Hello,

We run a forestry service company and build our own field equipment. Our tower yarders and wheeled excavators bring whole trees to the roadside, where two men still limb and cross-cut them by hand. We want them off the landing. Please design a harvester and grapple head that hangs from the crane, picks up a tree, limbs it, measures it and saws it to length. It should also fell standing trees. We need six a year.

It must fell and cross-cut stems up to 600 mm thick and lift a tree of 2,500 kg. The grapple should open to at least 1,150 mm, because the trees lie in heaps. Feeding needs a pull of 25 kN and 3 m/s, with limbing in both directions. The head must turn through at least 240° and stand upright against a tree for felling. If the stop button is pressed, it must keep hold of the tree.

Our cranes end in a plate with four M20 holes at 130 × 180 mm. They supply up to 300 l/min at 28 MPa through pressure, return and drain hoses with M33 × 2 ends, a separate pair of M18 × 1.5 lines for turning, and 24 V. The cab computer expects length and diameter over CAN. The complete head may weigh 1,800 kg at most, and has to lie in a 2.5 m transport cradle with its hoses on.

It works outdoors all year in bark, resin, snow and rain, and gets greased by the operator at the landing.

This is a mid-priced machine: cost matters, but a day's standstill on a yarder costs us more than a better bearing. We are a steel fabrication shop of about ten people. We can't pay for patterns, moulds or dies at this number, and our large weldments come out of the jig a millimetre or two off, so please allow for that.

Regards,
Workshop manager

## Design

**What a 2,500 kg tree does to the head**

1. **Lifting sizes the tongs.** The tree weighs 24.5 kN. On a 600 mm stem the tongs press at 33° above level. Without friction each bears 24.5 / (2 × sin 33°) = 22.5 kN, 570 mm from its pivot, or 12.8 kNm.

2. **The crane link carries head and tree.** That is 1,550 + 2,500 kg, or 39.7 kN. On a 45 mm pin over 103.5 mm between cheek centres, 39,700 × 103.5 / 4 gives 1.03 kNm and 115 MPa, before the grease hole's concentration. 42CrMo4 yields at about 650 MPa, which leaves room for swinging loads; fatigue is still to be worked out.

**Pulling the stem without tearing it**

3. **One toothed track, not two rollers.** Two rollers would each put 12.5 kN through one short patch of teeth. The track's lower run bears on 695 mm rails, so at least six shoes grip, with about 4 kN each. Its shoes form a shallow V that centres the stem.

4. **A 32B-2 chain on 14-tooth sprockets.** The tong cylinders pass through the chain's loop. Between the bed and the return skids there are 125 mm for a 92 mm barrel that also swings. Twelve teeth would leave 93 mm.

5. **A direct motor.** A 940 cm³ motor rated at 3,400 Nm pulls 3,400 / 0.114 = 29.8 kN. At 292 rpm the chain runs at 3.46 m/s and takes 274 l/min. The shaft's motor spline is 47.6 mm across its roots; 3,900 Nm at peak gives 184 MPa in torsion, so it is 42CrMo4; what the 1 mm root radii add under reversal must be worked out before release.

**Tongs that fit around the track**

6. **Tongs astride the track, not ahead of it.** Their housing is 520 mm long. Ahead of the track it would bring the head from about 2.26 m to 2.78 m, too long for the cradle.

7. **One cylinder for each side.** A tie rod for opposed tongs must run from above one pivot to below the other, through the chain's lower run. Instead, two 80 mm cylinders share a flow divider. Each pushes 141 kN. On a 600 mm stem the effective lever is 139 mm, which gives 19.5 kNm against the 12.8 needed; fully shut, 103 mm still gives 14.5 kNm.

8. **A broad tong between two tines.** The 190 mm tong passes through a 230 mm gap, so thin stems are held too. At 22° open, the tips stand 2 × (445 + 204) = 1,298 mm apart. Faces are 10 mm wear steel on S355 boxes.

**Limbing and measuring in both directions**

9. **Two rolled knives and a sprung top knife.** All three are 12 mm wear steel with an edge on both sides; with a front edge only, the top knife would leave the limbs on top of the stem when the feed runs back. Its rear edge lies some 25 mm behind its slide, under the nose plate. At the full lift of 60 mm its blades would run 12 mm into that plate, so a notch 20 mm deep leaves them 8 mm. The feed does the cutting; the cylinders only hold the knives to the bark. They are limited to 16 MPa: 3,117 mm² × 16 × 0.1 m = 5 kNm at most.

10. **Length from a toothed wheel, diameter from knife angles.** One pulse of the 140 mm wheel is π × 140 / 1,024 = 0.43 mm. The empty knives cross its way when they shut, so the control module lifts its arm first.

**A saw that reaches across the stem**

11. **A 900 mm bar.** The far side of a 600 mm stem lies 855 mm from the saw's pivot. This bar reaches 970 mm; a 750 mm bar would reach 820. The arm swings on a crossed roller bearing round the motor's hub, so chain tension doesn't change with swing. A 40 mm cylinder at 10 MPa gives at least 942 mm² × 10 × 0.055 m = 520 Nm. The 30 cm³ motor takes 210 l/min at 7,000 rpm; feed and saw never run together.

**Standing up and turning**

12. **Two tilt cylinders on an arched bracket.** I allow for a tree gripped 1 m off its balance, or 24.5 kNm. Pushing the knife end up, two 70 mm cylinders give at least 2 × 3,848 mm² × 28 × 0.141 m = 30 kNm, at the upright end. Pulling, they give only 2 × 2,592 mm² × 28 × 0.141 m = 20 kNm, and the tongs sit 0.12 m behind the tilt pin, so the tilt holds a tree that is heavier toward the saw up to about 0.7 m off its balance. The tongs hold it only to 0.25 m: it levers on the idler, 0.5 m ahead of them, and they lift 2 × 19.5 / 0.57 × sin 33° = 37 kN at most. The 94° travel runs from 4° nose-down to upright against a vertical bracket. A float valve lets the head go over with the falling tree.

13. **A bought rotator with end stops.** Endless turning would need a swivel for three DN25 lines. Stops at ±135° let plain hoses loop round instead. Its 2,500 Nm starts a 12 m, 2,500 kg tree at only 2,500 / 30,000 = 0.08 rad/s², so heavy trees turn slowly.

**Oil, wires and the stop button**

14. **Valves on the head.** Three supply hoses and one cable come down in a spiral guard and loop past the tilt pin. Under the hood, the hoses end at a sectional valve and the cable at the control module. Tongs and knives ride on accumulators, to follow taper and knots. Load-holding valves keep tongs and tilt when the coils lose power. Coils are fed from the high side, so a lead that chafes through to the frame can't work a valve.

**How a fabrication shop makes six**

- **Frame, tongs, bracket and link:** S355 plate, laser- or flame-cut, bent and welded. Pivots are bored or reamed in line after welding. Castings would need patterns.
- **Allowance for weld distortion:** the track is a cassette 3 mm narrower than the frame, with shims at one end of its bed bars. Shim rings take up tongs, knives, tilt and drive shaft. The idler's spacers and the measuring arm's tube are turned to the width measured in the welded frame, as their 1 mm of end play wouldn't take up 2 mm.
- **Knife blades, tong faces, rails and return skids:** 450 HB wear steel; the welded pieces are preheated.
- **Pivot pins, knife shafts and drive shaft:** turned 42CrMo4, hardened and ground; all but the drive shaft work in bronze bushes.
- **Sprockets and measuring wheel:** C45, turned, toothed on the mill and induction-hardened.
- **Track shoes:** bent channels of 16MnCr5, case-hardened and bolted to standard chain tabs, so one shoe can be changed.
- **Bought:** cylinders, motors, rotator, valve, chains, saw bar, bearings, sensors and hoses.

**Order of assembly and service**

1. Weld, bore and paint; press in the bushes.
2. Build the track cassette on the bench, lift it in from below, shim it, then fit shafts and motor.
3. Fit the measuring arm, tongs, knives and top knife.
4. Fit the saw and the hoses that end in its box, then close it.
5. Mount valve, control module and the hoses that run under the hood, then the hood.
6. Add the bracket with its rotator, then tilt cylinders and link, then the supply hoses.

The tong, knife, tilt and link pivots are greased through nipples; the small cylinders of the saw and the measuring arm have none, so they need self-lubricating bushes before release. Two jack screws move the idler by up to 55 mm, which takes up 110 mm of chain, more than one pair of links.

**Check against the brief**

- 600 mm stems: met; the bar reaches 115 mm past the far side.
- 2,500 kg lifted: met by calculation at the tree's balance, 19.5 kNm against 12.8; to be load-tested. Missed beyond 0.25 m toward the saw, and toward the knives too unless these carry enough of the tree, which has to be worked out: the tongs need more force, or the buyer must say how closely trees can be gripped.
- Opening 1,150 mm: met, 1,298 mm.
- 25 kN and 3 m/s: met at the chain, 29.8 kN and 3.46 m/s, though on a 400 mm stem the drag of tongs and knives takes about 15 kN of it. If the buyer means 25 kN beyond that drag, it is missed: the motor must grow by a third, and as 300 l/min would then drive the chain at only 2.8 m/s, the buyer must accept that speed or the drag must fall; the teeth's hold in wet bark is to be tested.
- Limbing both ways: met in shape, as all three knives have an edge on both sides. Cut quality is to be tested, and whether bark packs into the 8 mm left above the top knife's blades at full lift.
- Turning 240°: met, 270°.
- Upright for felling: the tilt's travel reaches it; to be tested on a tree. Hanging free, I expect the head to stop some 14° short, until its grip draws it up; whether it can must be worked out, or the tilt given more travel.
- Holding on after a stop: missed if a tong hose bursts, because the load-holding valves sit in the valve block and the tongs would let go. With sound hoses, valves provided; to be tested. Before release the valves must move onto the tong and tilt cylinders themselves; how the tongs then still give way to knots, and the tilt still floats, has to be worked out.
- Crane plate, hose ends and 24 V supply: met, with 22 mm holes at 130 × 180 mm, M33 × 2 and M18 × 1.5 ports and 24 V coils.
- Oil supply: the feed's 274 l/min is within 300, but runs at 12 m/s through the 22 mm bore of the hose tails; the pressure loss is to be tested.
- Length and diameter over CAN: provided; accuracy to be tested.
- 1,800 kg: estimated at 1,550 kg; to be weighed.
- 2.5 m cradle: met, about 2.26 m with the hose loop.
- Bark, snow and rain: side plates have ways out, bearings are sealed; to be tested through a winter.
- Weldments a millimetre or two off: met at the track bed, drive shaft, tongs, knives and tilt, which are shimmed, and at the idler and the measuring arm, whose spacers and tube are turned to the measured width.
- No patterns, moulds or dies: met; all made pieces are cut, formed or machined from stock.
- Price: not costed; quotes and shop hours for six a year are still to be gathered.
- Standstill: not shown; the lives of chain, bearings and bushes have to be worked out.

The model doesn't yet have the changes due before release; above all, its tong and tilt cylinders still carry no load-holding valves.

Two more weak spots stay open. Trees over about 1,200 kg must be fed with their far end on the ground; the buyer has to say whether the landing allows it. Near upright, the knife housing lifts the hose guard aside, so the guard will wear there unless its loop is led clear.

design.py (build123d, millimetres) builds the pieces and their assembly, and ends with product, the parts list, where each made piece names the folder of its shop programs. Its other words: bodies: what moves as one, the first standing still; joins: how the copies of a body hold; joints: a tree, each at 0 in the pose drawn; stops: copies that meet at the end of a range; loops: pins that close a linkage; couples: gears, screws, belts and cables; springs: their two ends; cables: drawn only; order: each copy with the way it comes from, and how far; show: about six seconds of the product at work; stands: false if it is held, hung or bolted down; mounted: what a wall, door or bench holds; bends: pressed aside as the other moves; yearly: how many are made in a year; spec: the ratings, loads, sizes and flows of such a product; drives: what moves each axis; tools: tool points with their payload. Part 1 of 5:

FILE: design.py
"""Track-fed grapple processor head: one feed track, long tongs, delimbing knives and a chain saw."""

import math
from collections import namedtuple
from functools import cache

from build123d import *


# X runs along the stem toward the knives; heights count from the track's shafts. The near side is -Y.
HANG = 846  # shafts above the tong tips
PLAY = 0.08  # pins in bushes and eyes
PRESS = 0.08  # bushes in their seats; their bores are turned larger by as much, and close when pressed
END_PLAY = 0.5
PILOT_PLAY = 0.12  # spigots in the bores of weldments
SHIM_T = 2  # DIN 988 rings, chosen to suit a welded fork
SLIP, AXLE_PLAY, SEAT_OVER = 0.04, 0.02, 0.01  # shafts in hubs, in a standing bearing ring, and in a turning one
WELD_GAP, ROOT_GAP = 0.4, 2  # bosses and cold-drawn tubes in cut holes, and butt welds
CLEAR = {3: 3.4, 4: 4.5, 6: 6.6, 8: 9, 10: 11, 12: 13.5, 16: 17.5, 20: 22}
SUNK_HEAD = 18  # ISO 10642 M8
PITCH = {3: 0.5, 4: 0.7, 6: 1, 8: 1.25, 10: 1.5, 12: 1.75, 16: 2, 18: 1.5, 20: 2.5, 27: 2, 33: 2}
Round = namedtuple("Round", "x y r")  # a circle that an outline wraps; a negative r is hollow
Bush = namedtuple("Bush", "bore outer length collar collar_t")
Ram = namedtuple("Ram", "bore rod wall pin width eye neck length port_at port_turn pipe_turn", defaults=[40])
Bearing = namedtuple("Bearing", "bore outer width split")
Key = namedtuple("Key", "width height length depth")  # DIN 6885 A; depth in the shaft
Port = namedtuple("Port", "thread stud spot across bore")  # the stud's length, the spot face, and the fitting's hexagon and bore
Spline = namedtuple("Spline", "count bore outer width flat")  # ISO 14; the shaft's root is milled flat

# Frame
SIDE_IN, SIDE_T = 150, 20
SIDE_OUT = SIDE_IN + SIDE_T
BOTTOM, TOP = -100, 215
REAR_X, BULKHEAD_X, NOSE_X, BULKHEAD_T = -770, 675, 960, 25
DECK_Z, DECK_T = 195, 12
DECK_TOP = DECK_Z + DECK_T
TRUSS_OUT, TRUSS_T, TRUSS_END, POST_T = 255, 10, 585, 20
SKID_Z, SKID_T = -95, 20
COWL_OUT, COWL_T = 235, 8
COWL_IN = COWL_OUT - COWL_T
ROOF_Z, ROOF_T = 155, 25
BUFFER_X, BUFFER_D, BUFFER_H = (735, 795), 50, 40
TANK_FRONT, TANK_TOP, TANK_T = -600, 305, 8
PUMP_AT, PUMP_SCREWS, FILLER_AT, FILLER_D = (-700, -70), 38, (-700, 80), 27

# Hood
HOOD_OUT, HOOD_T, HOOD_R, HOOD_SEAM, HOOD_Z = 148, 4, 10, -5, 594
HOOD_IN = HOOD_OUT - HOOD_T
HOOD_FOOT = DECK_TOP + 2
FRONT_ROOF = [(575, HOOD_FOOT + 6), (90, HOOD_Z), (HOOD_SEAM + 1, HOOD_Z)]
REAR_ROOF = [(HOOD_SEAM - 1, HOOD_Z), (-200, HOOD_Z), (-430, 505)]
HOOD_LUG_T, HOOD_LUG_X, HOOD_LUG_PITCH, HOOD_BOLT_Z = 15, (285, -385), 50, 245
SEAM_BOLTS = [(15, 352), (-25, 377)]

# Feed track: ISO 606 32B-2 chain with K1 tabs on its outer links
CHAIN_PITCH, TEETH, RUN_LINKS = 50.8, 14, 19
ROLLER_D, STRAND_W, STRAND_PITCH, CHAIN_H, CHAIN_W = 29.2, 31, 58.55, 42.3, 118
TAB_H, TAB_T, TAB_HOLE, TAB_CENTRES = 31.8, 6, 13.1, 101.6
TAB_Y = (TAB_CENTRES + STRAND_PITCH) / 2
PITCH_R = CHAIN_PITCH / 2 / math.sin(math.pi / TEETH)
DRIVE_X = -540
IDLER_X = DRIVE_X + RUN_LINKS * CHAIN_PITCH
SPROCKET_D, TOOTH_W, SHROUD_D, SPROCKET_HUB, SPROCKET_L = 248, 28.5, 176, 140, 140
SHOE_W, SHOE_L, SHOE_T, SHOE_R, SHOE_H, SHOE_V, SHOE_TEETH, SHOE_TOOTH = 200, 66, 5, 10, 36, 8, 8, 11
RAIL_X, RAIL_W, RAIL_H, RAIL_RAMP, RAMP_ANGLE, RAIL_OIL_X = (-410, 285), 28, 35, 5, 30, -390
RAIL_Z = -PITCH_R + ROLLER_D / 2
BED_Z, BED_W, BED_H, BED_SCREW_PITCH, BED_SHIM_T = RAIL_Z + RAIL_H, 110, 32, 70, 3
RETURN_L, RETURN_T, RETURN_Z = 660, 15, PITCH_R - ROLLER_D / 2 - END_PLAY
RETURN_FOOT, RETURN_SPAN, RETURN_BRIDGE = (200, 230), 210, 7  # the feet count from its middle
TRACK_BEARING, TRACK_BEARING_Y = Bearing(60, 110, 28, 85), 165  # 22212
SHAFT_D, COLLAR_D, COLLAR_L, SEAL_W, STUB_L = 70, 100, 28, 12, 95
MOTOR_SPLINE, SPROCKET_SPLINE, ROOT_R = Spline(8, 52, 58, 10, 23.8), Spline(10, 82, 88, 12, 38.9), 1
JOURNAL_D, IDLER_SEAT = TRACK_BEARING.bore + 0.03, TRACK_BEARING.outer - 0.03  # n6 and N7, for the rings that turn
CUP_SPIGOT, CUP_FLANGE, CUP_FLANGE_T, CUP_BOLTS, FACING = 135, 200, 18, 168, 1
ADAPTER_D, ADAPTER_T, MOTOR_BOLTS, MOTOR_PILOT, MOTOR_FLANGE_T = 284, 40, 250, 110, 22
IDLER_BEARING_Y = 29
TAKEUP = (-4, 55)  # the idler's travel: 4 % of the chain's length
TAKEUP_T = 20
TAKEUP_X, TAKEUP_HALF, TAKEUP_BOLTS = (-65, 80), 74, [(51, -54), (51, 54)]  # from the idler's axle
JACK_X, JACK_T, JACK_Y, JACK_L = 330, 25, 184, 100

# Main pivots: tongs and tilt share pin size, bush, boss and keeper
MAIN_BUSH, BOSS_D, BOSS_L = Bush(60, 70, 60, 90, 5), 95, 60
KEEPER_T, KEEPER_W, KEEPER_L, KEEPER_PITCH, KEEPER_DEPTH, PIN_PROUD, PIN_TIP = 8, 32, 104, 72, 9, 18, 3
KEEPER_OFF = MAIN_BUSH.bore / 2 - KEEPER_DEPTH + KEEPER_W / 2
PIN_HEAD_T, PIN_HEAD_RIM, PIN_SCREW_RIM = 8, 18, 10
NIPPLE_D, NIPPLE_PITCH, GREASE_WAY, GREASE_IN = 10, 1, 9, 10  # DIN 71412 M10 x 1; the grease comes out this far into each bush
GREASE_BLOCK_AT, GREASE_BLOCK_TURN, GREASE_BLOCK_L, GREASE_BLOCK_W = (-262, 275), -35, 30, 20

# Tongs
TONG_X, TONG_Y, TONG_Z, TONG_RANGE = -70, 445, -85, (-22, 69)
HOUSING_HALF, HOUSING_T, COVER_T, COVER_R = 240, 20, 8, 20
SHOULDER, SKIRT, COVER_IN = (-330, TOP), (-500, -5), -250
COVER_L, COVER_SEAM, APRON_END, APRON_IN = 258, 190, 268, -120  # down the slope from the shoulder, and across it
TUBE_D, TUBE_WALL, BOSS_PROUD = 127, 16, 6
TONG_HALF, TONG_GRIP = HOUSING_HALF - END_PLAY - SHIM_T - MAIN_BUSH.collar_t, 2 * (HOUSING_HALF + HOUSING_T)
TONG_W, TINE_IN, TINE_W, TINE_FLARE, FLARE_AT = 190, 115, 100, 60, (-250, -320)
CHEEK_T, CHEEK_R, BACK_T, BACK_R, BACK_SUNK, WEAR_T, WEAR_R = 12, 85, 8, 30, 5, 10, 30
CHEEK_FLAT = 79  # the piston rod passes over it when the tong is shut
TONG_KNEE, TONG_TIP = (-CHEEK_R, -495), (62, -760)
TONG_FACE = [(78, -110), (-8, -485), (74, -753)]
LEVER_R, LEVER_ANGLE, LEVER_T, LEVER_EYE, LEVER_GAP = 140, 65, 20, 42, 52
LEVER_RING = CHEEK_R - BACK_SUNK - BACK_T - WELD_GAP / 2  # the levers ring the tube, under the tong's back
TONG_SLOT = TONG_W / 2 - LEVER_GAP / 2
TONG_LEVER_Z = (TONG_SLOT - LEVER_GAP / 2 - LEVER_T, TONG_SLOT + LEVER_GAP / 2)
TONG_ANCHOR = (215, 34)
# the bed bars tie the side plates where the tongs' pivots and cylinders pull them apart
BED_X = [TONG_X + x for x in (-HOUSING_HALF - HOUSING_T / 2, -TONG_W / 2 - LEVER_T / 2, TONG_W / 2 + LEVER_T / 2, HOUSING_HALF + HOUSING_T / 2)]
BED_SCREWS = [(x + s * BED_SCREW_PITCH / 2, BED_Z + BED_H / 2) for x in BED_X for s in (-1, 1)]
TONG_RAM, TONG_TRAVEL = Ram(80, 45, 6, 40, LEVER_GAP - 2 * END_PLAY, 38, 50, 475, 410, 0), 200

# Knives
KNIFE_X, KNIFE_Y, KNIFE_Z, KNIFE_AJAR, KNIFE_OPEN = 830, 205, -35, 15, 101
KNIFE_BUSH, KNIFE_LOBE = Bush(40, 48, BULKHEAD_T, 62, 4), 48
KNIFE_TUBE, KNIFE_WALL, KNIFE_BOSS_L = 90, 12, 45
KNIFE_HALF = (NOSE_X - BULKHEAD_X - BULKHEAD_T) / 2 - KNIFE_BUSH.collar_t - SHIM_T - END_PLAY
KNIFE_SHAFT_HALF = (NOSE_X - BULKHEAD_X + BULKHEAD_T) / 2 - 2
BLADE_CENTRE, BLADE_R, BLADE_T, BLADE_W, BLADE_ARC, BLADE_SLOT = (300, 185), 360, 12, 116, (-130, -46), -62
EDGE_ANGLE, EDGE_LAND = 30, 1
BLADE_BACK = BLADE_W / 2 - (BLADE_T - EDGE_LAND) / math.tan(math.radians(EDGE_ANGLE))
RIB_T, RIB_DEPTH, RIB_RING, KNIFE_NIPPLE_ANGLE = 60, 38, 64, 35  # the angle counts outward from straight down
RIB_THROAT = 30  # the radius from the rib's ring into the blade's line
KNIFE_LEVER_R, KNIFE_LEVER_ANGLE, KNIFE_LEVER_T, KNIFE_EYE, KNIFE_GAP, KNIFE_SLOT, KNIFE_LEVER_RING = 100, 139, 15, 34, 37, 50, 60
KNIFE_ANCHOR, CROSS_PIN_D = (190, 118), 12
KNIFE_RAM = Ram(63, 32, 5, 30, KNIFE_GAP - 2 * END_PLAY, 29, 40, 270, 100, -18, 60)
SENSOR_SCREWS, MAGNET_D, MAGNET_T = 32, 6, 3  # the magnets are magnetised across
HOLDER_D, HOLDER_H, HOLDER_SPIGOT, GLUE_GAP = 16, 8, 10, 0.1

# Top knife
LINER_T, LINER_Z = 4, (BOTTOM + 20, 150)  # bronze, like the gibs
NOTCH_HALF, FACET_BACK = 60, 26  # the nose plate is notched up to the liner's foot, for the blades' rear edges
FRONT_X = NOSE_X + BULKHEAD_T + LINER_T
CROWN_Z, CROWN_W, CROWN_L, FACET_T, WING_W, WING_L, WING_ANGLE, FACET_EDGE = -160, 60, 175, 12, 150, 105, 42, 29
SLIDE_W, SLIDE_T, SLIDE_PLAY, SLIDE_TRAVEL, SLIDE_TOP = 90, 20, 0.5, 60, 140  # it is guided over 200 mm, from the gibs' foot to its top
GIB_Z, GIB_Y, GIB_T, GIB_SCREW_Y, GIB_SCREW_Z = (-60, 95), (32, 85), 35, 66, (-20, 55)
GIB_LIP, GIB_FLANK = SLIDE_T + 2 * SLIDE_PLAY, SLIDE_W / 2 + SLIDE_PLAY
SPRING_X, SPRING_D, SPRING_WIRE, SPRING_FREE, SPRING_COILS, SEAT_H, GUIDE_D, BRIDGE_T = 1052, 50, 7, 225, 14, 45, 30, 15
GIB_SCREWS = [(y, z) for y in (-GIB_SCREW_Y, GIB_SCREW_Y) for z in GIB_SCREW_Z]
GIB_NIPPLE = Plane((GIB_LIP / 2, GIB_Y[1], 0), z_dir=(0, 1, 0))
SPRING_Z = CROWN_Z + FACET_T + SEAT_H
SPRING_FITTED = GIB_Z[1] - SPRING_Z

# Measuring wheel
ARM_X, ARM_Z, ARM_L, ARM_RANGE, ARM_HALF, ARM_TUBE = 740, -95, 135, (-12, 26), 65, 48
ARM_BUSH, ARM_LUG_T, ARM_Y, ARM_T = Bush(25, 32, 30, 42, 3), 20, 30, 20
TIE_Z, KEY_HOLE = (-25, 5), 22
ARM_GAP = ARM_HALF + ARM_BUSH.collar_t + END_PLAY
WHEEL_D, WHEEL_W, WHEEL_TEETH, WHEEL_TOOTH, WHEEL_KEY, WHEEL_KEY_Y = 140, 30, 24, 7, Key(6, 6, 16, 3.5), 15
END_WASHER_D, END_WASHER_T = 34, 4
WHEEL_BEARING, WHEEL_BEARING_Y, WHEEL_HUB_D, WHEEL_HUB_Y = Bearing(20, 47, 14, 28.6), (25, 61), 72, (17, 80)  # 6204-2RS
WHEEL_BOSS_D, WHEEL_SEAL_D, WHEEL_SEAL_W = 28, 40, 7
WHEEL_SHAFT_END = WHEEL_BEARING_Y[1] + WHEEL_BEARING.width + 1
HORN_R, HORN_Y, HORN_T, HORN_ANCHOR_X, ENCODER_SCREWS = 55, -18, 20, 930, 30
ARM_RAM, ARM_TRAVEL = Ram(25, 12, 4, 12, 15, 13, 24, 130, 92, 0), 38

# Saw
SAW_Y, SAW_Z, SAW_PARK, SAW_SWING = -390, -80, 18, 100
SAW_PLATE_T, BOX_DEPTH, LID_T, RIM_T, RIM_R = 20, 90, 6, 10, 25
BOX_X = REAR_X - SAW_PLATE_T
SAW_BOX = [(-500, -210, 15), (-132, -170, 40), (-46, -115, 60), (190, -115, 60), (620, 130, 30), (620, 285, 40), (525, 370, 40), (-160, 370, 40), (-550, -10, 40)]
RIM = [(614, 160), (614, 282), (523, 364), (-158, 364), (-544, -12), (-544, -110)]
BOX_POSTS, BOX_POST_D = [(-480, -170), (-235, 222), (110, 325), (490, 325)], 30
SHOT_T, SHOT_Z, SHOT_SCREW_Z, SHOT_SCREWS = 10, (-200, -35), -80, 25
SAW_BEARING = Bearing(100, 140, 16, 120)  # crossed rollers
SWIVEL_SEAT = SAW_BEARING.outer - 2 * SEAT_OVER
HUB_FLANGE, HUB_FLANGE_T, HUB_SPIGOT, HUB_SPIGOT_L, HUB_BORE, HUB_BOLTS = 176, 15, 110, 37, 50, 150
SAW_PILOT, SAW_MOTOR_BOLTS, SAW_MOTOR_T = 100, 125, 16  # ISO 3019-2, 100 B4
SWIVEL_D, SWIVEL_LIP, SWIVEL_BORE, SWIVEL_SCREWS, RETAINER_T, RETAINER_SCREWS = 176, 4, 129, 156, 6, 76
SAW_ARM_X = REAR_X - HUB_SPIGOT_L - SAW_BEARING.width
SAW_ARM_T, CLAMP_T, CLAMP_BOLTS, BAR_T, BAR_TAIL, BAR_L = 15, 10, (130, 200), 6, 70, 900
OIL_AT, PEG_AT = (165, -24), (165, 24)  # the bar's two holes take the chain oil and the tension peg
TENSION_T, TENSION_TRAVEL, PEG_D, CLAMP_END = 12, 8, 8, 32
BAR_X = SAW_ARM_X - SAW_ARM_T - CLAMP_T - BAR_T / 2
SAW_SPROCKET_R, NOSE_R, SAW_KEY = 54, 38, Key(8, 7, 22, 4)  # 0.404 inch chain
NOSE_AT = BAR_TAIL + BAR_L - NOSE_R
SAW_LEVER_R, SAW_LEVER_ANGLE, SAW_ANCHOR, SAW_HOSE_HOLE, GROMMET_D = 115, 147, (-60, 230), (-278, 92), 80
HOME_R, HOME_ANGLE = 170, 16  # the switch sees the parked arm's trailing edge, and loses it within 5 degrees of swing
HOME_D, HOME_PITCH = 18, 1  # IEC 60947-5-2
SAW_RAM = Ram(40, 20, 5, 20, 24, 19, 32, 290, 248, -90)

# Tilt bracket; its sizes count from the tilt pin
TILT_X, TILT_Z, LEAN, TILT_RANGE = 50, 257, 4, (-8, 86)
LEG_IN = SIDE_OUT + MAIN_BUSH.collar_t + SHIM_T + END_PLAY
LEG_T, LEG_W, AXIS_X, FOOT_TOP, SKIN_T, SKIN_R, SHOULDER_Z, SHOULDER_ANGLE = 60, 110, -100, 310, 10, 25, 668, 42
LEG_OUT = LEG_IN + LEG_T
DRUM_D, DRUM_WALL, DRUM_Z, DRUM_TOP, DRUM_LID_T = 273, 16, 655, 760, 25
TILT_LUG, TILT_BASE, CLEVIS_GAP, CLEVIS_T, RAM_BOSS_D, GUARD_T = (-160, 137), (-700, 305), 55, 20, 76, 12
GUARD_IN = LEG_OUT + CLEVIS_GAP + CLEVIS_T
TILT_RAM, TILT_RAM_PIN_L = Ram(70, 40, 6, 35, CLEVIS_GAP - 2 * END_PLAY, 34, 48, 445, 385, 180), 125
BLOCK_X, BLOCK_Y, BLOCK_Z, HOSE_ARM_T = (-335, -255), (-190, -20), (505, 655), 20
# ISO 9974-1 ports, M33 x 2, M27 x 2 and M18 x 1.5: the stud's profile ring seals on a spot face, which is cut square to the thread and left bare
PORT, SAW_PORT, SMALL_PORT, SPOT_DEPTH = Port(33, 18, 42, 41, 22), Port(27, 16, 34, 32, 18), Port(18, 12, 26, 24, 10), 1
PORT_DEPTH, WAY_D, PORT_PITCH, PORT_ROWS = 21, 31, 52, (540, 615)
RISER_X, BLOCK_SCREW_X, BLOCK_SCREW_Z = -297, -269, (535, 625)
WRAP_D, WRAP_T, WRAP_PITCH, WRAP_GAP = 104, 4, 56, 9
WRAP_PATH = [(200, -35, 1250), (275, -180, 1140), (355, -270, 955), (330, -335, 775), (135, -375, 680), (-85, -360, 640), (-305, -325, 645), (-480, -255, 675), (-595, -195, 775), (-585, -145, 895)]

# Rotator and link
CASE_D, CASE_L, ROTATOR_PILOT, ROTATOR_BOLTS, ROTATOR_BOLT_COUNT, NECK_D, ROTATOR_RANGE = 224, 150, 150, 190, 10, 124, 135
ROTATOR_DOG, DOG_R, DOG_H = 15, (45, 75), 14  # half the angle of the dog that meets the end stops inside the rotator
LINK_Z, LINK_TURN, LINK_L, LINK_SWING = 865, -35, 310, 60
LINK_W, LINK_T, EYE_T, EYE_R, EYE_STOP, DISC_T, DISC_D = 120, 25, 60, 50, 54, 6, 94
LINK_BUSH, LINK_HEAD_D, LINK_SCREWS, LINK_BLOCK_H, LINK_CHEEK_L = Bush(45, 55, 74, 0, 0), 92, 72, 40, 200  # the bush stands out of its eye, and carries the discs and the thrust plate
THRUST_T, BRAKE_GAP, BRAKE_CHEEK_T, SLEEVE_D, SLEEVE_L, CAP_T = 6, 3, 20, 60, 27, 14
DISC_SPRING_D, DISC_SPRING_BORE, DISC_SPRING_T, DISC_SPRING_H = 90, 46, 5, 5.5  # DIN 2093 A 90: 7 high when free, 31 kN as fitted
FORK_IN = EYE_T / 2 + DISC_T  # from the eye's middle to the cheek under the pin's head, and below to the brake's cheek
BRAKE_IN = FORK_IN + THRUST_T + BRAKE_GAP
FORK_OUT, BRAKE_OUT, SLEEVE_END = FORK_IN + LINK_T, BRAKE_IN + BRAKE_CHEEK_T, FORK_IN + THRUST_T + SLEEVE_L
BOOM_PLATE_T, BOOM_PORTS_X, BOOM_PORTS_Y, SMALL_PORT_PITCH = 40, 60, 155, 38

# Valve block and head module
VALVE_X, VALVE_HALF, VALVE_H, VALVE_FOOT_T, SECTION_PITCH = (-370, -50), 85, 165, 18, 38
VALVE_SCREWS = [(x, y) for x in (VALVE_X[0] - 14, VALVE_X[1] + 14) for y in (-VALVE_HALF, VALVE_HALF)]
MODULE_X, MODULE_L, MODULE_W, MODULE_H, MODULE_WALL, MODULE_FLOOR, MODULE_EAR = 300, 184, 124, 44, 12, 5, 22
MOUNT_H, MOUNT_D, MOUNT_AT, MODULE_LID_T, LID_SCREW_RIM = 15, 20, (104, 53), 6, 4.5
GASKET_T, GASKET_W, GASKET_SEAT = 2, 3.5, 1.6  # the lid closes on the metal, and squeezes the gasket by a fifth
BOARD_L, BOARD_W, BOARD_T, BOARD_CORNER, BOARD_Z, BOARD_HOLES = 150, 92, 1.6, 4, 11, (69, 40)
BOARD_PLUGS = [(-48, -37), (-28, 0), (-50, 37), (-34, 37), (55, -27), (55, -9), (55, 9), (55, 25)]  # one for each socket
LEDGE_X = BOARD_HOLES[0] - 5
SOCKET_Y, SOCKET_Z = (-36, -12, 12, 36), 30


# Geometry

def polar(r, angle, centre=(0, 0)):
    return (centre[0] + r * math.cos(math.radians(angle)), centre[1] + r * math.sin(math.radians(angle)))


def ring(d, count, start=0, centre=(0, 0)):
    return [polar(d / 2, start + 360 * k / count, centre) for k in range(count)]


def corners(x, y):
    return [(x, y), (-x, y), (-x, -y), (x, -y)]


def heading(a, b):
    return math.degrees(math.atan2(b[1] - a[1], b[0] - a[0]))


def outline(*nodes):
    """A face through corners (x, y), rounded corners (x, y, radius) and Round circles; anticlockwise if it has circles."""
    wraps = [n.r if isinstance(n, Round) else 0 for n in nodes]
    ways = [heading(a, b) - math.degrees(math.asin((rb - ra) / math.dist(a[:2], b[:2])))
            for a, b, ra, rb in zip(nodes, nodes[1:] + nodes[:1], wraps, wraps[1:] + wraps[:1])]
    ends = []
    for k, node in enumerate(nodes):
        into, out = ways[k - 1], ways[k]
        if wraps[k]:
            ends.append((polar(wraps[k], into - 90, node), polar(wraps[k], out - 90, node)))
        else:
            back = node[2] * abs(math.tan(math.radians(out - into) / 2)) if len(node) > 2 else 0
            ends.append((polar(-back, into, node), polar(back, out, node)))
    edges = []
    for k, (start, end) in enumerate(ends):
        if math.dist(start, end) > 1e-6:
            edges.append(Edge.make_tangent_arc(start, polar(1, ways[k - 1]), end))
        if math.dist(end, following := ends[(k + 1) % len(ends)][0]) > 1e-6:
            edges.append(Edge.make_line(end, following))
    face = Face(Wire(edges))
    return face if face.normal_at().Z > 0 else -face


def rectangle(x0, x1, y0, y1, r=0):
    return outline((x0, y0, r), (x1, y0, r), (x1, y1, r), (x0, y1, r))


def beside(path, gap):
    """The path moved sideways, to its left."""
    ways = [heading(a, b) for a, b in zip(path, path[1:])]
    turns = [(a, (b - a + 180) % 360 - 180) for a, b in zip(ways[:1] + ways, ways + ways[-1:])]
    return [polar(gap / math.cos(math.radians(turn / 2)), way + turn / 2 + 90, p) for p, (way, turn) in zip(path, turns)]


def folded(path, t, *radii):
    """The section of a sheet that lies left of the path, with one inside radius for all bends or one for each."""
    radii = radii * (len(path) - 2) if len(radii) == 1 else radii
    left = [(heading(b, c) - heading(a, b)) % 360 < 180 for a, b, c in zip(path, path[1:], path[2:])]
    one = [0, *(r + t * turn for r, turn in zip(radii, left)), 0]
    other = [0, *(r + t * (not turn) for r, turn in zip(radii, left)), 0]
    return outline(*((*p, r) for p, r in zip(path, one)), *reversed([(*p, r) for p, r in zip(beside(path, t), other)]))


def turned(*steps):
    """The half section of a round piece about Z, through (diameter, z) and chamfered (diameter, z, chamfer) corners."""
    points, spots = [], [(s[0] / 2, s[1]) for s in steps]
    for k, step in enumerate(steps):
        if len(step) > 2:
            points += [polar(step[2], heading(spots[k], spots[j % len(steps)]), spots[k]) for j in (k - 1, k + 1)]
        else:
            points.append(spots[k])
    return Plane.XZ * outline(*points)


def sleeve(outer, bore, z0, z1, edge=1):
    return turned((bore, z0, edge), (outer, z0, edge), (outer, z1, edge), (bore, z1, edge))


def slot(x0, x1, y, width):
    return outline(Round(x0, y, width / 2), Round(x1, y, width / 2))


def keeper_holes(centre, angle):
    """Where a keeper's two bolts stand; it lies beside its pin, in the direction of angle."""
    return [polar(s * KEEPER_PITCH / 2, angle + 90, polar(KEEPER_OFF, angle, centre)) for s in (-1, 1)]


def pin_screw(d, centre, angle):
    return polar(d / 2 + PIN_SCREW_RIM, angle, centre)


def stroke_of(base, pivot, radius, angles):
    """Shortest and longest pin distance of a cylinder on a lever, with 2 mm to spare at each end."""
    lengths = [math.dist(base, polar(radius, a, pivot)) for a in angles]
    return math.floor(min(lengths)) - 2, math.ceil(max(lengths)) + 2


def stroke_to(base, pivot, radius, angle, travel):
    """The same for a cylinder whose piston is the lever's stop: it is right out at angle."""
    longest = math.ceil(2 * math.dist(base, polar(radius, angle, pivot))) / 2
    return longest - travel, longest


TONG_PIVOT, KNIFE_PIVOT, SAW_PIVOT, TILT_PIVOT, ARM_PIVOT = (-TONG_Y, TONG_Z), (-KNIFE_Y, KNIFE_Z), (SAW_Y, SAW_Z), (TILT_X, TILT_Z), (ARM_X, ARM_Z)
TILT_LEVER_R, TILT_LEVER_ANGLE = math.hypot(*TILT_LUG), heading((0, 0), TILT_LUG) - LEAN
HORN_ANCHOR = (HORN_ANCHOR_X, ARM_Z + HORN_R)
TONG_STROKE = stroke_to(TONG_ANCHOR, TONG_PIVOT, LEVER_R, LEVER_ANGLE + TONG_RANGE[1], TONG_TRAVEL)  # it stops the empty tongs clear of the track
KNIFE_STROKE = stroke_of(KNIFE_ANCHOR, KNIFE_PIVOT, KNIFE_LEVER_R, [KNIFE_LEVER_ANGLE - a for a in (0, KNIFE_OPEN)])
TILT_STROKE = stroke_of(TILT_BASE, TILT_PIVOT, TILT_LEVER_R, [TILT_LEVER_ANGLE - a for a in TILT_RANGE])
SAW_STROKE = stroke_of(SAW_ANCHOR, SAW_PIVOT, SAW_LEVER_R, [SAW_PARK + SAW_LEVER_ANGLE - a for a in (0, SAW_SWING)])
ARM_STROKE = stroke_to(HORN_ANCHOR, ARM_PIVOT, HORN_R, 90 - ARM_RANGE[0], ARM_TRAVEL)  # it stops the lifted arm with its encoder clear of the lug
TONG_KEEPER_ANGLE, TILT_KEEPER_ANGLE = 45, 145
HOUSING_FRONT, HOUSING_REAR = TONG_X + HOUSING_HALF + HOUSING_T, TONG_X - HOUSING_HALF - HOUSING_T
KNIFE_NIPPLES = [Plane((*polar(KNIFE_LOBE, a, (s * KNIFE_Y, KNIFE_Z)), BULKHEAD_T / 2), z_dir=(*polar(1, a), 0)) for s in (-1, 1) for a in [s * KNIFE_NIPPLE_ANGLE - 90]]
HOME_AT = polar(HOME_R, SAW_PARK + HOME_ANGLE, SAW_PIVOT)
HOOD_BOLTS = [[(x + s * HOOD_LUG_PITCH / 2, HOOD_BOLT_Z) for s in (-1, 1)] + [seam] for x, seam in zip(HOOD_LUG_X, SEAM_BOLTS)]
LID_SCREWS = [(x * (MODULE_L / 2 - LID_SCREW_RIM), y * (MODULE_W / 2 - LID_SCREW_RIM)) for x in (-1, 0, 1) for y in (-1, 1)]
PORT_Y = [sum(BLOCK_Y) / 2 + k * PORT_PITCH for k in (-1, 0, 1)]
BOOM_PORTS = [(BOOM_PORTS_X + k * PORT_PITCH, BOOM_PORTS_Y) for k in (-1, 0, 1)]
BOOM_SMALL_PORTS = [(k * SMALL_PORT_PITCH, BOOM_PORTS_Y) for k in (-1, -2, -3)]


# Frame

def motor_seat():
    return Pos(DRIVE_X, 0, FACING) * Face(Wire.make_circle(ADAPTER_D / 2 + 1))


def make_side_plate():
    with BuildPart() as part:
        extrude(outline((REAR_X, BOTTOM), (BULKHEAD_X, BOTTOM), (BULKHEAD_X, TOP), (205, TOP, 15), (185, 285, 30), (125, 322, 60), (-170, 335, 60),
                        (-300, 290, 40), (-340, TOP, 20), (-560, TOP, 20), (-590, 320, 30), (-680, 365, 40), (REAR_X, 365)), SIDE_T)
        with Locations(TILT_PIVOT):
            Hole(BOSS_D / 2)
        with Locations(TILT_BASE):
            Hole((RAM_BOSS_D + WELD_GAP) / 2)
        # the drive shaft's holes are bored in line after welding, and the motor's seat is faced square to them
        with Locations((DRIVE_X, 0)):
            Hole(CUP_SPIGOT / 2)
        extrude(motor_seat(), -FACING, mode=Mode.SUBTRACT)
        with Locations(*ring(CUP_BOLTS, 6, 0, (DRIVE_X, 0))):
            Hole(16 / 2)
        with Locations(*BED_SCREWS):
            Hole(CLEAR[16] / 2)
        # the idler's slot and clamp bolts
        extrude(slot(IDLER_X + TAKEUP[0], IDLER_X + TAKEUP[1], 0, SHAFT_D + WELD_GAP), SIDE_T, mode=Mode.SUBTRACT)
        with Locations((IDLER_X, 0)), Locations(*TAKEUP_BOLTS):
            Hole(12 / 2)
        # the tong cylinders pass through the track's loop
        for x in (TONG_X - TONG_SLOT, TONG_X + TONG_SLOT):
            extrude(rectangle(x - 52, x + 52, -32, 102, 25), SIDE_T, mode=Mode.SUBTRACT)
        # ways out for bark and snow; the second also gives a spanner room at the jack screw
        for x0, x1, z0 in ((-430, -350, -15), (240, JACK_X - 7, -32), (360, 570, 88)):
            extrude(rectangle(x0, x1, z0, 155, 20), SIDE_T, mode=Mode.SUBTRACT)
    return part.part


def make_deck():
    with BuildPart() as part:
        extrude(rectangle(REAR_X, BULKHEAD_X, -SIDE_IN, SIDE_IN), DECK_T)
        with Locations(*VALVE_SCREWS):
            Hole(12 / 2)
        with Locations((MODULE_X, 0)), Locations(*corners(*MOUNT_AT)):
            Hole(6 / 2)
    return part.part


def make_bed_bar():
    """Its far end lies on the side plate; a shim fills the gap that the welded frame leaves at the near end."""
    near = BED_SHIM_T - SIDE_IN
    with BuildPart() as part:
        extrude(rectangle(-BED_W / 2, BED_W / 2, near, SIDE_IN), BED_H)
        with GridLocations(0, STRAND_PITCH, 1, 2):
            Hole(CLEAR[10] / 2)
        with Locations(*(Plane((s * BED_SCREW_PITCH / 2, y, BED_H / 2), z_dir=(0, y, 0)) for s in (-1, 1) for y in (near, SIDE_IN))):
            Hole(16 / 2, 36)
    return part.part


def make_bed_shim():
    with BuildPart() as part:
        extrude(rectangle(-BED_W / 2, BED_W / 2, -BED_H / 2, BED_H / 2, 3), BED_SHIM_T)
        with GridLocations(BED_SCREW_PITCH, 0, 2, 1):
            Hole(CLEAR[16] / 2)
    return part.part


def make_return_skid():
    """It stands on the outer bed bars, and carries one strand's rollers of the slack upper run over the tong cylinders."""
    (inner, outer), bed, end = RETURN_FOOT, BED_Z + BED_H, RETURN_L / 2
    half = [(RETURN_SPAN / 2, RETURN_Z - RETURN_BRIDGE, 30), (inner, bed), (outer, bed), (outer, RETURN_Z - 40, 20), (end, RETURN_Z - 25, 4), (end, RETURN_Z - 10, 4), (end - 30, RETURN_Z, 60)]
    with BuildPart() as part:
        extrude(outline(*half, *((-p[0], *p[1:]) for p in reversed(half))), RETURN_T)
    return part.part


def make_pivot_boss():
    with BuildPart() as part:
        revolve(sleeve(BOSS_D - WELD_GAP, MAIN_BUSH.outer, 0, BOSS_L))
    return part.part


def make_ram_post():
    length = LEG_OUT - SIDE_IN
    with BuildPart() as part:
        revolve(turned((0, 0), (RAM_BOSS_D, 0, 1), (RAM_BOSS_D, length, 1), (TILT_RAM.pin, length, 1), (TILT_RAM.pin, 25), (0, 25)))
    return part.part


def make_ram_boss():
    with BuildPart() as part:
        revolve(sleeve(RAM_BOSS_D, TILT_RAM.pin, 0, CLEVIS_T + GUARD_T))
        with Locations(pin_screw(TILT_RAM.pin, (0, 0), 0)):
            Hole(8 / 2)
    return part.part


def make_guard():
    with BuildPart() as part:
        extrude(outline((REAR_X, 150), (HOUSING_REAR, 175), (HOUSING_REAR, TOP), (-205, TOP), (-245, 281, 60), (-292, 420, 60), (-420, 580, 70),
                        (-640, 365, 60), Round(*TILT_BASE, 54), (REAR_X, TOP)), GUARD_T)
        extrude(outline((-632, 248, 20), (-352, 281, 15), (-375, 455, 20), (-447, 458, 25), (-612, 333, 25)), GUARD_T, mode=Mode.SUBTRACT)
        extrude(outline((-490, 246, 6), (-440, 208, 10), (-357, 212, 8), (-357, 255, 8)), GUARD_T, mode=Mode.SUBTRACT)
        with Locations(TILT_BASE):
            Hole((RAM_BOSS_D + WELD_GAP) / 2)
    return part.part


def make_grease_block():
    with BuildPart() as part:
        extrude(rectangle(-GREASE_BLOCK_L / 2, GREASE_BLOCK_L / 2, -GREASE_BLOCK_W / 2, GREASE_BLOCK_W / 2), GREASE_BLOCK_W)
        with Locations(Plane((GREASE_BLOCK_L / 2, 0, GREASE_BLOCK_W / 2), z_dir=(1, 0, 0))):
            Hole(NIPPLE_D / 2)
    return part.part


def make_housing_plate(keeper=False):
    with BuildPart() as part:
        extrude(outline((-SIDE_OUT, BOTTOM), (-SIDE_OUT, TOP), (*SHOULDER, COVER_R + COVER_T), (*SKIRT, 30), Round(*TONG_PIVOT, 60)), HOUSING_T)
        with Locations(TONG_PIVOT):
            Hole(MAIN_BUSH.bore / 2)
        if keeper:
            with Locations(*keeper_holes(TONG_PIVOT, TONG_KEEPER_ANGLE)):
                Hole(12 / 2)
    return part.part


def make_keeper_housing_plate():
    return make_housing_plate(keeper=True)


COVER_SLOPE = heading(SHOULDER, SKIRT)
COVER_FACE = Plane((*SHOULDER, 0), x_dir=(0, 0, 1), z_dir=(*polar(1, COVER_SLOPE + 90), 0))


def make_housing_cover():
    with BuildPart() as part:
        extrude(folded([(COVER_IN, TOP), SHOULDER, polar(COVER_L, COVER_SLOPE, SHOULDER)], COVER_T, COVER_R), HOUSING_HALF, both=True)
        # the window in which the levers swing; beside it the cover ends at the seam
        window = outline((-HOUSING_HALF, COVER_L), (-HOUSING_HALF, COVER_SEAM), (APRON_IN, COVER_SEAM), (-66, 103, 110), (23, 72, 120), (150, 85, 25), (218, COVER_L))
        extrude(COVER_FACE * window, COVER_T, mode=Mode.SUBTRACT)
    return part.part


def make_cover_apron():
    with BuildPart() as part:
        extrude(outline((-HOUSING_HALF, COVER_SEAM), (APRON_IN, COVER_SEAM), (APRON_IN - 5, APRON_END, 8), (-HOUSING_HALF, APRON_END)), COVER_T)
    return part.part


def make_anchor_lug():
    with BuildPart() as part:
        extrude(outline((SIDE_OUT, -75), (SIDE_OUT + 25, -70, 10), Round(*TONG_ANCHOR, LEVER_EYE + 3), (SIDE_OUT + 25, 150, 10), (SIDE_OUT + 10, DECK_Z - 7), (SIDE_OUT, DECK_Z - 7)), LEVER_T)
        with Locations(TONG_ANCHOR):
            Hole(TONG_RAM.pin / 2)
        with Locations(pin_screw(TONG_RAM.pin, TONG_ANCHOR, 90)):
            Hole(8 / 2)
    return part.part


def make_truss():
    with BuildPart() as part:
        extrude(outline((HOUSING_FRONT, 152), (TRUSS_END, 60), (TRUSS_END, DECK_TOP), (HOUSING_FRONT, TOP)), TRUSS_T)
        for window in (((255, 174), (347, 148), (347, 174)), ((392, 136), (462, 120), (462, 173), (392, 173)), ((505, 110), (565, 96), (565, 172), (505, 173))):
            extrude(outline(*((*p, 4) for p in window)), TRUSS_T, mode=Mode.SUBTRACT)
    return part.part


def make_truss_post():
    with BuildPart() as part:
        extrude(outline((COWL_IN - 12, SKID_Z + SKID_T), (TRUSS_OUT, SKID_Z + SKID_T), (TRUSS_OUT, DECK_TOP), (SIDE_OUT, DECK_TOP), (SIDE_OUT, 150), (COWL_IN - 12, 110, 20)), POST_T)
    return part.part


def make_skid():
    with BuildPart() as part:
        extrude(outline((HOUSING_FRONT, SIDE_OUT), (BULKHEAD_X, SIDE_OUT), (BULKHEAD_X, COWL_OUT), (TRUSS_END + POST_T + 5, TRUSS_OUT, 20), (310, TRUSS_OUT, 150), (HOUSING_FRONT, 345)), SKID_T)
    return part.part


def make_jack_lug():
    with BuildPart() as part:
        extrude(outline((SIDE_OUT, -35), (JACK_Y + 22, -22, 10), (JACK_Y + 22, 22, 10), (SIDE_OUT, 35)), JACK_T)
        with Locations((JACK_Y, 0)):
            Hole(16 / 2)
    return part.part


def knife_plate_outline(top):
    return outline(Round(-KNIFE_Y, KNIFE_Z, KNIFE_LOBE), (-SIDE_OUT, BOTTOM, 10), (SIDE_OUT, BOTTOM, 10), Round(KNIFE_Y, KNIFE_Z, KNIFE_LOBE),
                   (COWL_IN, 25), (COWL_IN, top), (-COWL_IN, top), (-COWL_IN, 25))


def make_bulkhead():
    with BuildPart() as part:
        extrude(knife_plate_outline(DECK_Z), BULKHEAD_T)
        with Locations((-KNIFE_Y, KNIFE_Z), (KNIFE_Y, KNIFE_Z)):
            Hole(KNIFE_BUSH.outer / 2)
            with Locations((0, SENSOR_SCREWS), (0, -SENSOR_SCREWS)):
                Hole(4 / 2)
        with Locations(*KNIFE_NIPPLES):
            Hole(NIPPLE_D / 2, KNIFE_LOBE)
    return part.part


def make_nose_plate():
    with BuildPart() as part:
        extrude(knife_plate_outline(ROOF_Z + ROOF_T), BULKHEAD_T)
        # the top knife's blades rise into this notch at full lift
        extrude(rectangle(-NOTCH_HALF, NOTCH_HALF, 2 * BOTTOM, LINER_Z[0], 10), BULKHEAD_T, mode=Mode.SUBTRACT)
        with Locations((-KNIFE_Y, KNIFE_Z), (KNIFE_Y, KNIFE_Z)):
            Hole(KNIFE_BUSH.outer / 2)
        with Locations(*GIB_SCREWS):
            Hole(12 / 2)
        # it is held by two holes, under the gibs, while it is bored
        with Locations(*((y, sum(GIB_SCREW_Z) / 2) for y in (-GIB_SCREW_Y, GIB_SCREW_Y))):
            Hole(CLEAR[6] / 2)
        with Locations(*KNIFE_NIPPLES):
            Hole(NIPPLE_D / 2, KNIFE_LOBE)
    return part.part


def make_knife_roof():
    with BuildPart() as part:
        extrude(rectangle(BULKHEAD_X + BULKHEAD_T, NOSE_X, -COWL_IN, COWL_IN), ROOF_T)
        for y in (-1, 1):
            extrude(rectangle(730, 930, y * 36, y * 115, 20), ROOF_T, mode=Mode.SUBTRACT)
        with Locations(*((x, 0) for x in BUFFER_X)):
            Hole(10 / 2)
    return part.part


def make_cowl():
    start, foot = TRUSS_END + POST_T, SKID_Z + SKID_T
    with BuildPart() as part:
        extrude(outline((start, foot), (BULKHEAD_X - 2, foot), (BULKHEAD_X - 2, 28), (700, 30), (720, 110, 50), (770, 137, 60), (918, 137, 12), (940, 30), (NOSE_X + 10, 30),
                        (NOSE_X + 10, 168), (850, 198, 200), (start, DECK_TOP)), COWL_T)
    return part.part


def make_knife_anchor():
    y, z = KNIFE_ANCHOR
    with BuildPart() as part:
        extrude(outline((y - 38, ROOF_Z), Round(y, z, KNIFE_EYE), (y + 36, ROOF_Z)), KNIFE_LEVER_T)
        with Locations(KNIFE_ANCHOR):
            Hole(KNIFE_RAM.pin / 2)
        with Locations(pin_screw(KNIFE_RAM.pin, KNIFE_ANCHOR, 135)):
            Hole(8 / 2)
    return part.part


def make_tank_top():
    with BuildPart() as part:
        extrude(folded([(TANK_FRONT, DECK_TOP), (TANK_FRONT, TANK_TOP), (REAR_X, TANK_TOP)], TANK_T, COVER_R), SIDE_IN, both=True)
        for (x, y), d in ((PUMP_AT, 30), (FILLER_AT, FILLER_D), ((PUMP_AT[0], PUMP_AT[1] - PUMP_SCREWS), 8), ((PUMP_AT[0], PUMP_AT[1] + PUMP_SCREWS), 8)):
            with Locations(Plane((x, TANK_TOP, -y), z_dir=(0, 1, 0))):
                Hole(d / 2, TANK_T)
    return part.part


def make_keeper():
    with BuildPart() as part:
        extrude(rectangle(-KEEPER_W / 2, KEEPER_W / 2, -KEEPER_L / 2, KEEPER_L / 2, 5), KEEPER_T)
        with GridLocations(0, KEEPER_PITCH, 1, 2):
            Hole(CLEAR[12] / 2)
    return part.part


# Hood

def make_front_hood_side():
    nose, ridge, seam = FRONT_ROOF
    with BuildPart() as part:
        extrude(outline((seam[0], 312), (104, 312, 10), (104, HOOD_FOOT), (nose[0], HOOD_FOOT), nose, (*ridge, HOOD_R), seam), HOOD_T)
        with Locations(*HOOD_BOLTS[0]):
            Hole(CLEAR[10] / 2)
    return part.part


def make_front_hood_top():
    with BuildPart() as part:
        extrude(folded(FRONT_ROOF[::-1], HOOD_T, HOOD_R), HOOD_OUT, both=True)
        # two notches let the knives' hoses out
        face = Plane((*FRONT_ROOF[0], 0), x_dir=(*polar(1, heading(*FRONT_ROOF[:2])), 0), z_dir=(*polar(1, heading(*FRONT_ROOF[:2]) - 90), 0))
        for y in (-1, 1):
            extrude(face * rectangle(-20, 62, y * 40, y * 132, 10), HOOD_T, mode=Mode.SUBTRACT)
    return part.part


def make_rear_hood_side():
    seam, ridge, tail = REAR_ROOF
    with BuildPart() as part:
        extrude(outline((tail[0], HOOD_FOOT), (seam[0], HOOD_FOOT), seam, (*ridge, HOOD_R), tail), HOOD_T)
        with Locations(*HOOD_BOLTS[1]):
            Hole(CLEAR[10] / 2)
    return part.part


def make_rear_hood_top():
    with BuildPart() as part:
        extrude(folded(REAR_ROOF[::-1], HOOD_T, HOOD_R), HOOD_OUT, both=True)
    return part.part


def make_hood_lug():
    with BuildPart() as part:
        extrude(outline((-42, DECK_TOP), (42, DECK_TOP), (42, HOOD_BOLT_Z + 17, 10), (-42, HOOD_BOLT_Z + 17, 10)), HOOD_LUG_T)
        with Locations((0, HOOD_BOLT_Z)), GridLocations(HOOD_LUG_PITCH, 0, 2, 1):
            Hole(10 / 2)
    return part.part


def make_hood_post():
    with BuildPart() as part:
        extrude(outline((-60, DECK_TOP), (-10, DECK_TOP), (-10, 310, 15), (35, 330, 10), (35, 397, 15), (-45, 397, 15)), HOOD_LUG_T)
        with Locations(*SEAM_BOLTS):
            Hole(10 / 2)
    return part.part


# Pins and bushes

def bush(size, grease_hole=False):
    outer, bore = size.outer + PRESS, size.bore + PRESS
    with BuildPart() as part:
        if size.collar:
            revolve(turned((bore, -size.collar_t, 0.5), (size.collar, -size.collar_t, 0.5), (size.collar, 0), (outer, 0), (outer, size.length, 1), (bore, size.length, 0.5)))
        else:
            revolve(sleeve(outer, bore, 0, size.length, 0.5))
        if grease_hole:
            with Locations(Plane((outer / 2, 0, size.length / 2), z_dir=(1, 0, 0))):
                Hole(6 / 2, outer / 2)
    return part.part


def make_main_bush():
    return bush(MAIN_BUSH)


def make_knife_bush():
    return bush(KNIFE_BUSH, grease_hole=True)


def make_link_bush():
    return bush(LINK_BUSH)


def make_arm_bush():
    return bush(ARM_BUSH)


def keeper_slot():
    """The floor of the slot in a pin that its keeper lies in."""
    return Plane.YZ.offset(MAIN_BUSH.bore / 2 - KEEPER_DEPTH) * rectangle(-MAIN_BUSH.bore / 2, MAIN_BUSH.bore / 2, -0.2, KEEPER_T + 0.2)


def keeper_pin(grip, play, lug=0):
    """z = 0 is the face that its keeper lies on, and the keeper's slot is on +X; behind each lug a bush is greased."""
    d, tip, outlet = MAIN_BUSH.bore - play, -grip - PIN_TIP, lug + SHIM_T + END_PLAY + GREASE_IN
    with BuildPart() as part:
        revolve(turned((0, tip), (d, tip, 2), (d, PIN_PROUD, 2), (0, PIN_PROUD)))
        extrude(keeper_slot(), KEEPER_DEPTH, mode=Mode.SUBTRACT)
        for end, z, way in ((PIN_PROUD, -outlet, 1), (tip, outlet - grip, -1)) if lug else ():
            with Locations(Plane((0, 0, end), z_dir=(0, 0, way))):
                CounterBoreHole(GREASE_WAY / 2, NIPPLE_D / 2, 10, abs(end - z) + 4)
            with Locations(Plane((d / 2, 0, z), z_dir=(1, 0, 0))):
                Hole(5 / 2, d / 2)
    return part.part


def make_tong_pin():
    return keeper_pin(TONG_GRIP, PLAY, HOUSING_T)


def make_tilt_pin():
    return keeper_pin(2 * LEG_OUT, PLAY, LEG_T)


def flanged_pin(d, length):
    """z = 0 is under the head; one screw through the head keeps the pin in and from turning, and grease comes out at its middle."""
    with BuildPart() as part:
        revolve(turned((0, -length), (d - PLAY, -length, 2), (d - PLAY, 0), (d + 2 * PIN_HEAD_RIM, 0), (d + 2 * PIN_HEAD_RIM, PIN_HEAD_T, 1), (0, PIN_HEAD_T)))
        with Locations(pin_screw(d, (0, 0), 0)):
            Hole(CLEAR[8] / 2)
        with Locations((0, 0, PIN_HEAD_T)):
            CounterBoreHole(GREASE_WAY / 2, NIPPLE_D / 2, 10, PIN_HEAD_T + length / 2 + 4)
        with Locations(Plane((d / 2, 0, -length / 2), z_dir=(1, 0, 0))):
            Hole(5 / 2, d / 2)
    return part.part


def make_tong_ram_pin():
    return flanged_pin(TONG_RAM.pin, LEVER_GAP + 2 * LEVER_T + 2)


def make_knife_ram_pin():
    return flanged_pin(KNIFE_RAM.pin, KNIFE_GAP + 2 * KNIFE_LEVER_T + 2)


def make_tilt_ram_pin():
    return flanged_pin(TILT_RAM.pin, TILT_RAM_PIN_L)


def make_arm_pin():
    return flanged_pin(ARM_BUSH.bore, 2 * (ARM_GAP + ARM_LUG_T) + 2)



def tooth_gap():
    """One gap of the sprocket, on +X: the roller's seat and two straight flanks."""
    seat = ROLLER_D / 2 + 0.2
    mouth = [polar(35, s * 27, polar(seat, s * 117, (PITCH_R, 0))) for s in (1, -1)]
    return outline(Round(PITCH_R, 0, seat), mouth[1], mouth[0])


def sprocket_blank(*bore):
    rims = [(d, s * STRAND_PITCH / 2 + z * TOOTH_W / 2, *edge) for s in (-1, 1) for d, z, *edge in ((SHROUD_D, -1), (SPROCKET_D, -1, 3), (SPROCKET_D, 1, 3), (SHROUD_D, 1))]
    half = SPROCKET_L / 2
    return turned((SPROCKET_HUB, -half, 2), (SPROCKET_HUB, -CHAIN_W / 2), (SHROUD_D, -CHAIN_W / 2, 1), *rims, (SHROUD_D, CHAIN_W / 2, 1), (SPROCKET_HUB, CHAIN_W / 2), (SPROCKET_HUB, half, 2), *bore)


def hub_keyway(d, key):
    return rectangle(0, d / 2 - key.depth + key.height + 0.4, -key.width / 2, key.width / 2)


def shaft_keyway(d, key, z):
    return Plane((d / 2 - key.depth, 0, z), x_dir=(0, 0, 1), z_dir=(1, 0, 0)) * slot(-(key.length - key.width) / 2, (key.length - key.width) / 2, 0, key.width)

def spline_slots(spline):
    """The broach's section, which cuts all the slots of a hub."""
    half, inner = (spline.width + SLIP) / 2, spline.bore / 2 - 2
    slot_corners = ((inner, -half), (spline.outer / 2, -half), (spline.outer / 2, half), (inner, half))
    return [polar(y, 360 * k / spline.count + 90, polar(x, 360 * k / spline.count)) for k in range(spline.count) for x, y in slot_corners]


def make_drive_sprocket():
    half, bore = SPROCKET_L / 2, SPROCKET_SPLINE.bore
    with BuildPart() as part:
        revolve(sprocket_blank((bore, half, 1), (bore, -half, 1)))
        extrude([Rot(Z=90 + 360 * k / TEETH) * tooth_gap() for k in range(TEETH)], half, both=True, mode=Mode.SUBTRACT)
        extrude(outline(*spline_slots(SPROCKET_SPLINE)), half, both=True, mode=Mode.SUBTRACT)
    return part.part


def make_idler_sprocket():
    half, seat, land = SPROCKET_L / 2, IDLER_SEAT, TRACK_BEARING.outer - 12
    with BuildPart() as part:
        revolve(sprocket_blank((seat, half, 1), (seat, IDLER_BEARING_Y), (land, IDLER_BEARING_Y), (land, -IDLER_BEARING_Y), (seat, -IDLER_BEARING_Y), (seat, -half, 1)))
        extrude([Rot(Z=90 + 360 * k / TEETH) * tooth_gap() for k in range(TEETH)], half, both=True, mode=Mode.SUBTRACT)
    return part.part


STUB_Y = TRACK_BEARING_Y + TRACK_BEARING.width + 4
SPLINE_RUNS = {MOTOR_SPLINE: (STUB_Y + 2, STUB_Y + STUB_L + 8), SPROCKET_SPLINE: (-SPROCKET_L / 2 - 8, SPROCKET_L / 2 + 8)}


def spline_flank(spline, side):
    """The flat beside the spline on +X."""
    flank = (spline.width - SLIP) / 2
    return Plane((spline.flat, 0, 0), x_dir=(0, 0, 1), z_dir=(1, 0, 0)) * rectangle(*SPLINE_RUNS[spline], side * flank, side * (flank + 12), 5)


def spline_groove(spline, side):
    with BuildPart() as groove:
        extrude(spline_flank(spline, side), spline.width)
        fillet(groove.faces().sort_by(Axis.X)[0].edges(), ROOT_R)
    return groove.part


def make_drive_shaft():
    journal, seat, half, fit = JOURNAL_D, TRACK_BEARING_Y, SPROCKET_L / 2, SHAFT_D - SLIP
    middle, stub = SPROCKET_SPLINE.outer - SLIP, MOTOR_SPLINE.outer - SLIP
    grooves = [Rot(Z=360 * k / spline.count) * spline_groove(spline, side) for spline in SPLINE_RUNS for side in (-1, 1) for k in range(spline.count)]
    with BuildPart() as part:
        revolve(turned((0, -STUB_Y), (journal, -STUB_Y, 1.5), (journal, -seat), (fit, -seat, 1), (fit, -half), (middle, -half, 1), (middle, half, 1), (fit, half),
                       (fit, seat, 1), (journal, seat), (journal, STUB_Y - 3), (stub, STUB_Y), (stub, STUB_Y + STUB_L, 1.5), (0, STUB_Y + STUB_L)))
        for groove in grooves:
            add(groove, mode=Mode.SUBTRACT)
    return part.part


def make_shaft_spacer():
    """One on each side keeps the sprocket on its spline; a set screw locks it."""
    with BuildPart() as part:
        revolve(sleeve(COLLAR_D, SHAFT_D, 0, COLLAR_L))
        with Locations(Plane((COLLAR_D / 2, 0, COLLAR_L / 2), z_dir=(1, 0, 0))):
            Hole(12 / 2, 20)
    return part.part


CUP_SEAT = TRACK_BEARING_Y + TRACK_BEARING.width + END_PLAY + SHIM_T - SIDE_OUT


def make_bearing_cup():
    """z = 0 lies on the side plate; a shim behind the bearing sets the shaft's end play, whatever the welded frame's width."""
    seat, spigot = CUP_SEAT, CUP_SPIGOT - PILOT_PLAY
    with BuildPart() as part:
        revolve(turned((TRACK_BEARING.outer, -SIDE_T, 1), (spigot, -SIDE_T, 1), (spigot, 0), (CUP_FLANGE, 0), (CUP_FLANGE, CUP_FLANGE_T, 2), (CUP_SPIGOT, CUP_FLANGE_T), (CUP_SPIGOT, 42, 8), (0, 42),
                       (0, seat + 6), (TRACK_BEARING.outer - 12, seat + 6), (TRACK_BEARING.outer - 12, seat), (TRACK_BEARING.outer, seat)))
        with PolarLocations(CUP_BOLTS / 2, 6):
            Hole(CLEAR[16] / 2)
    return part.part
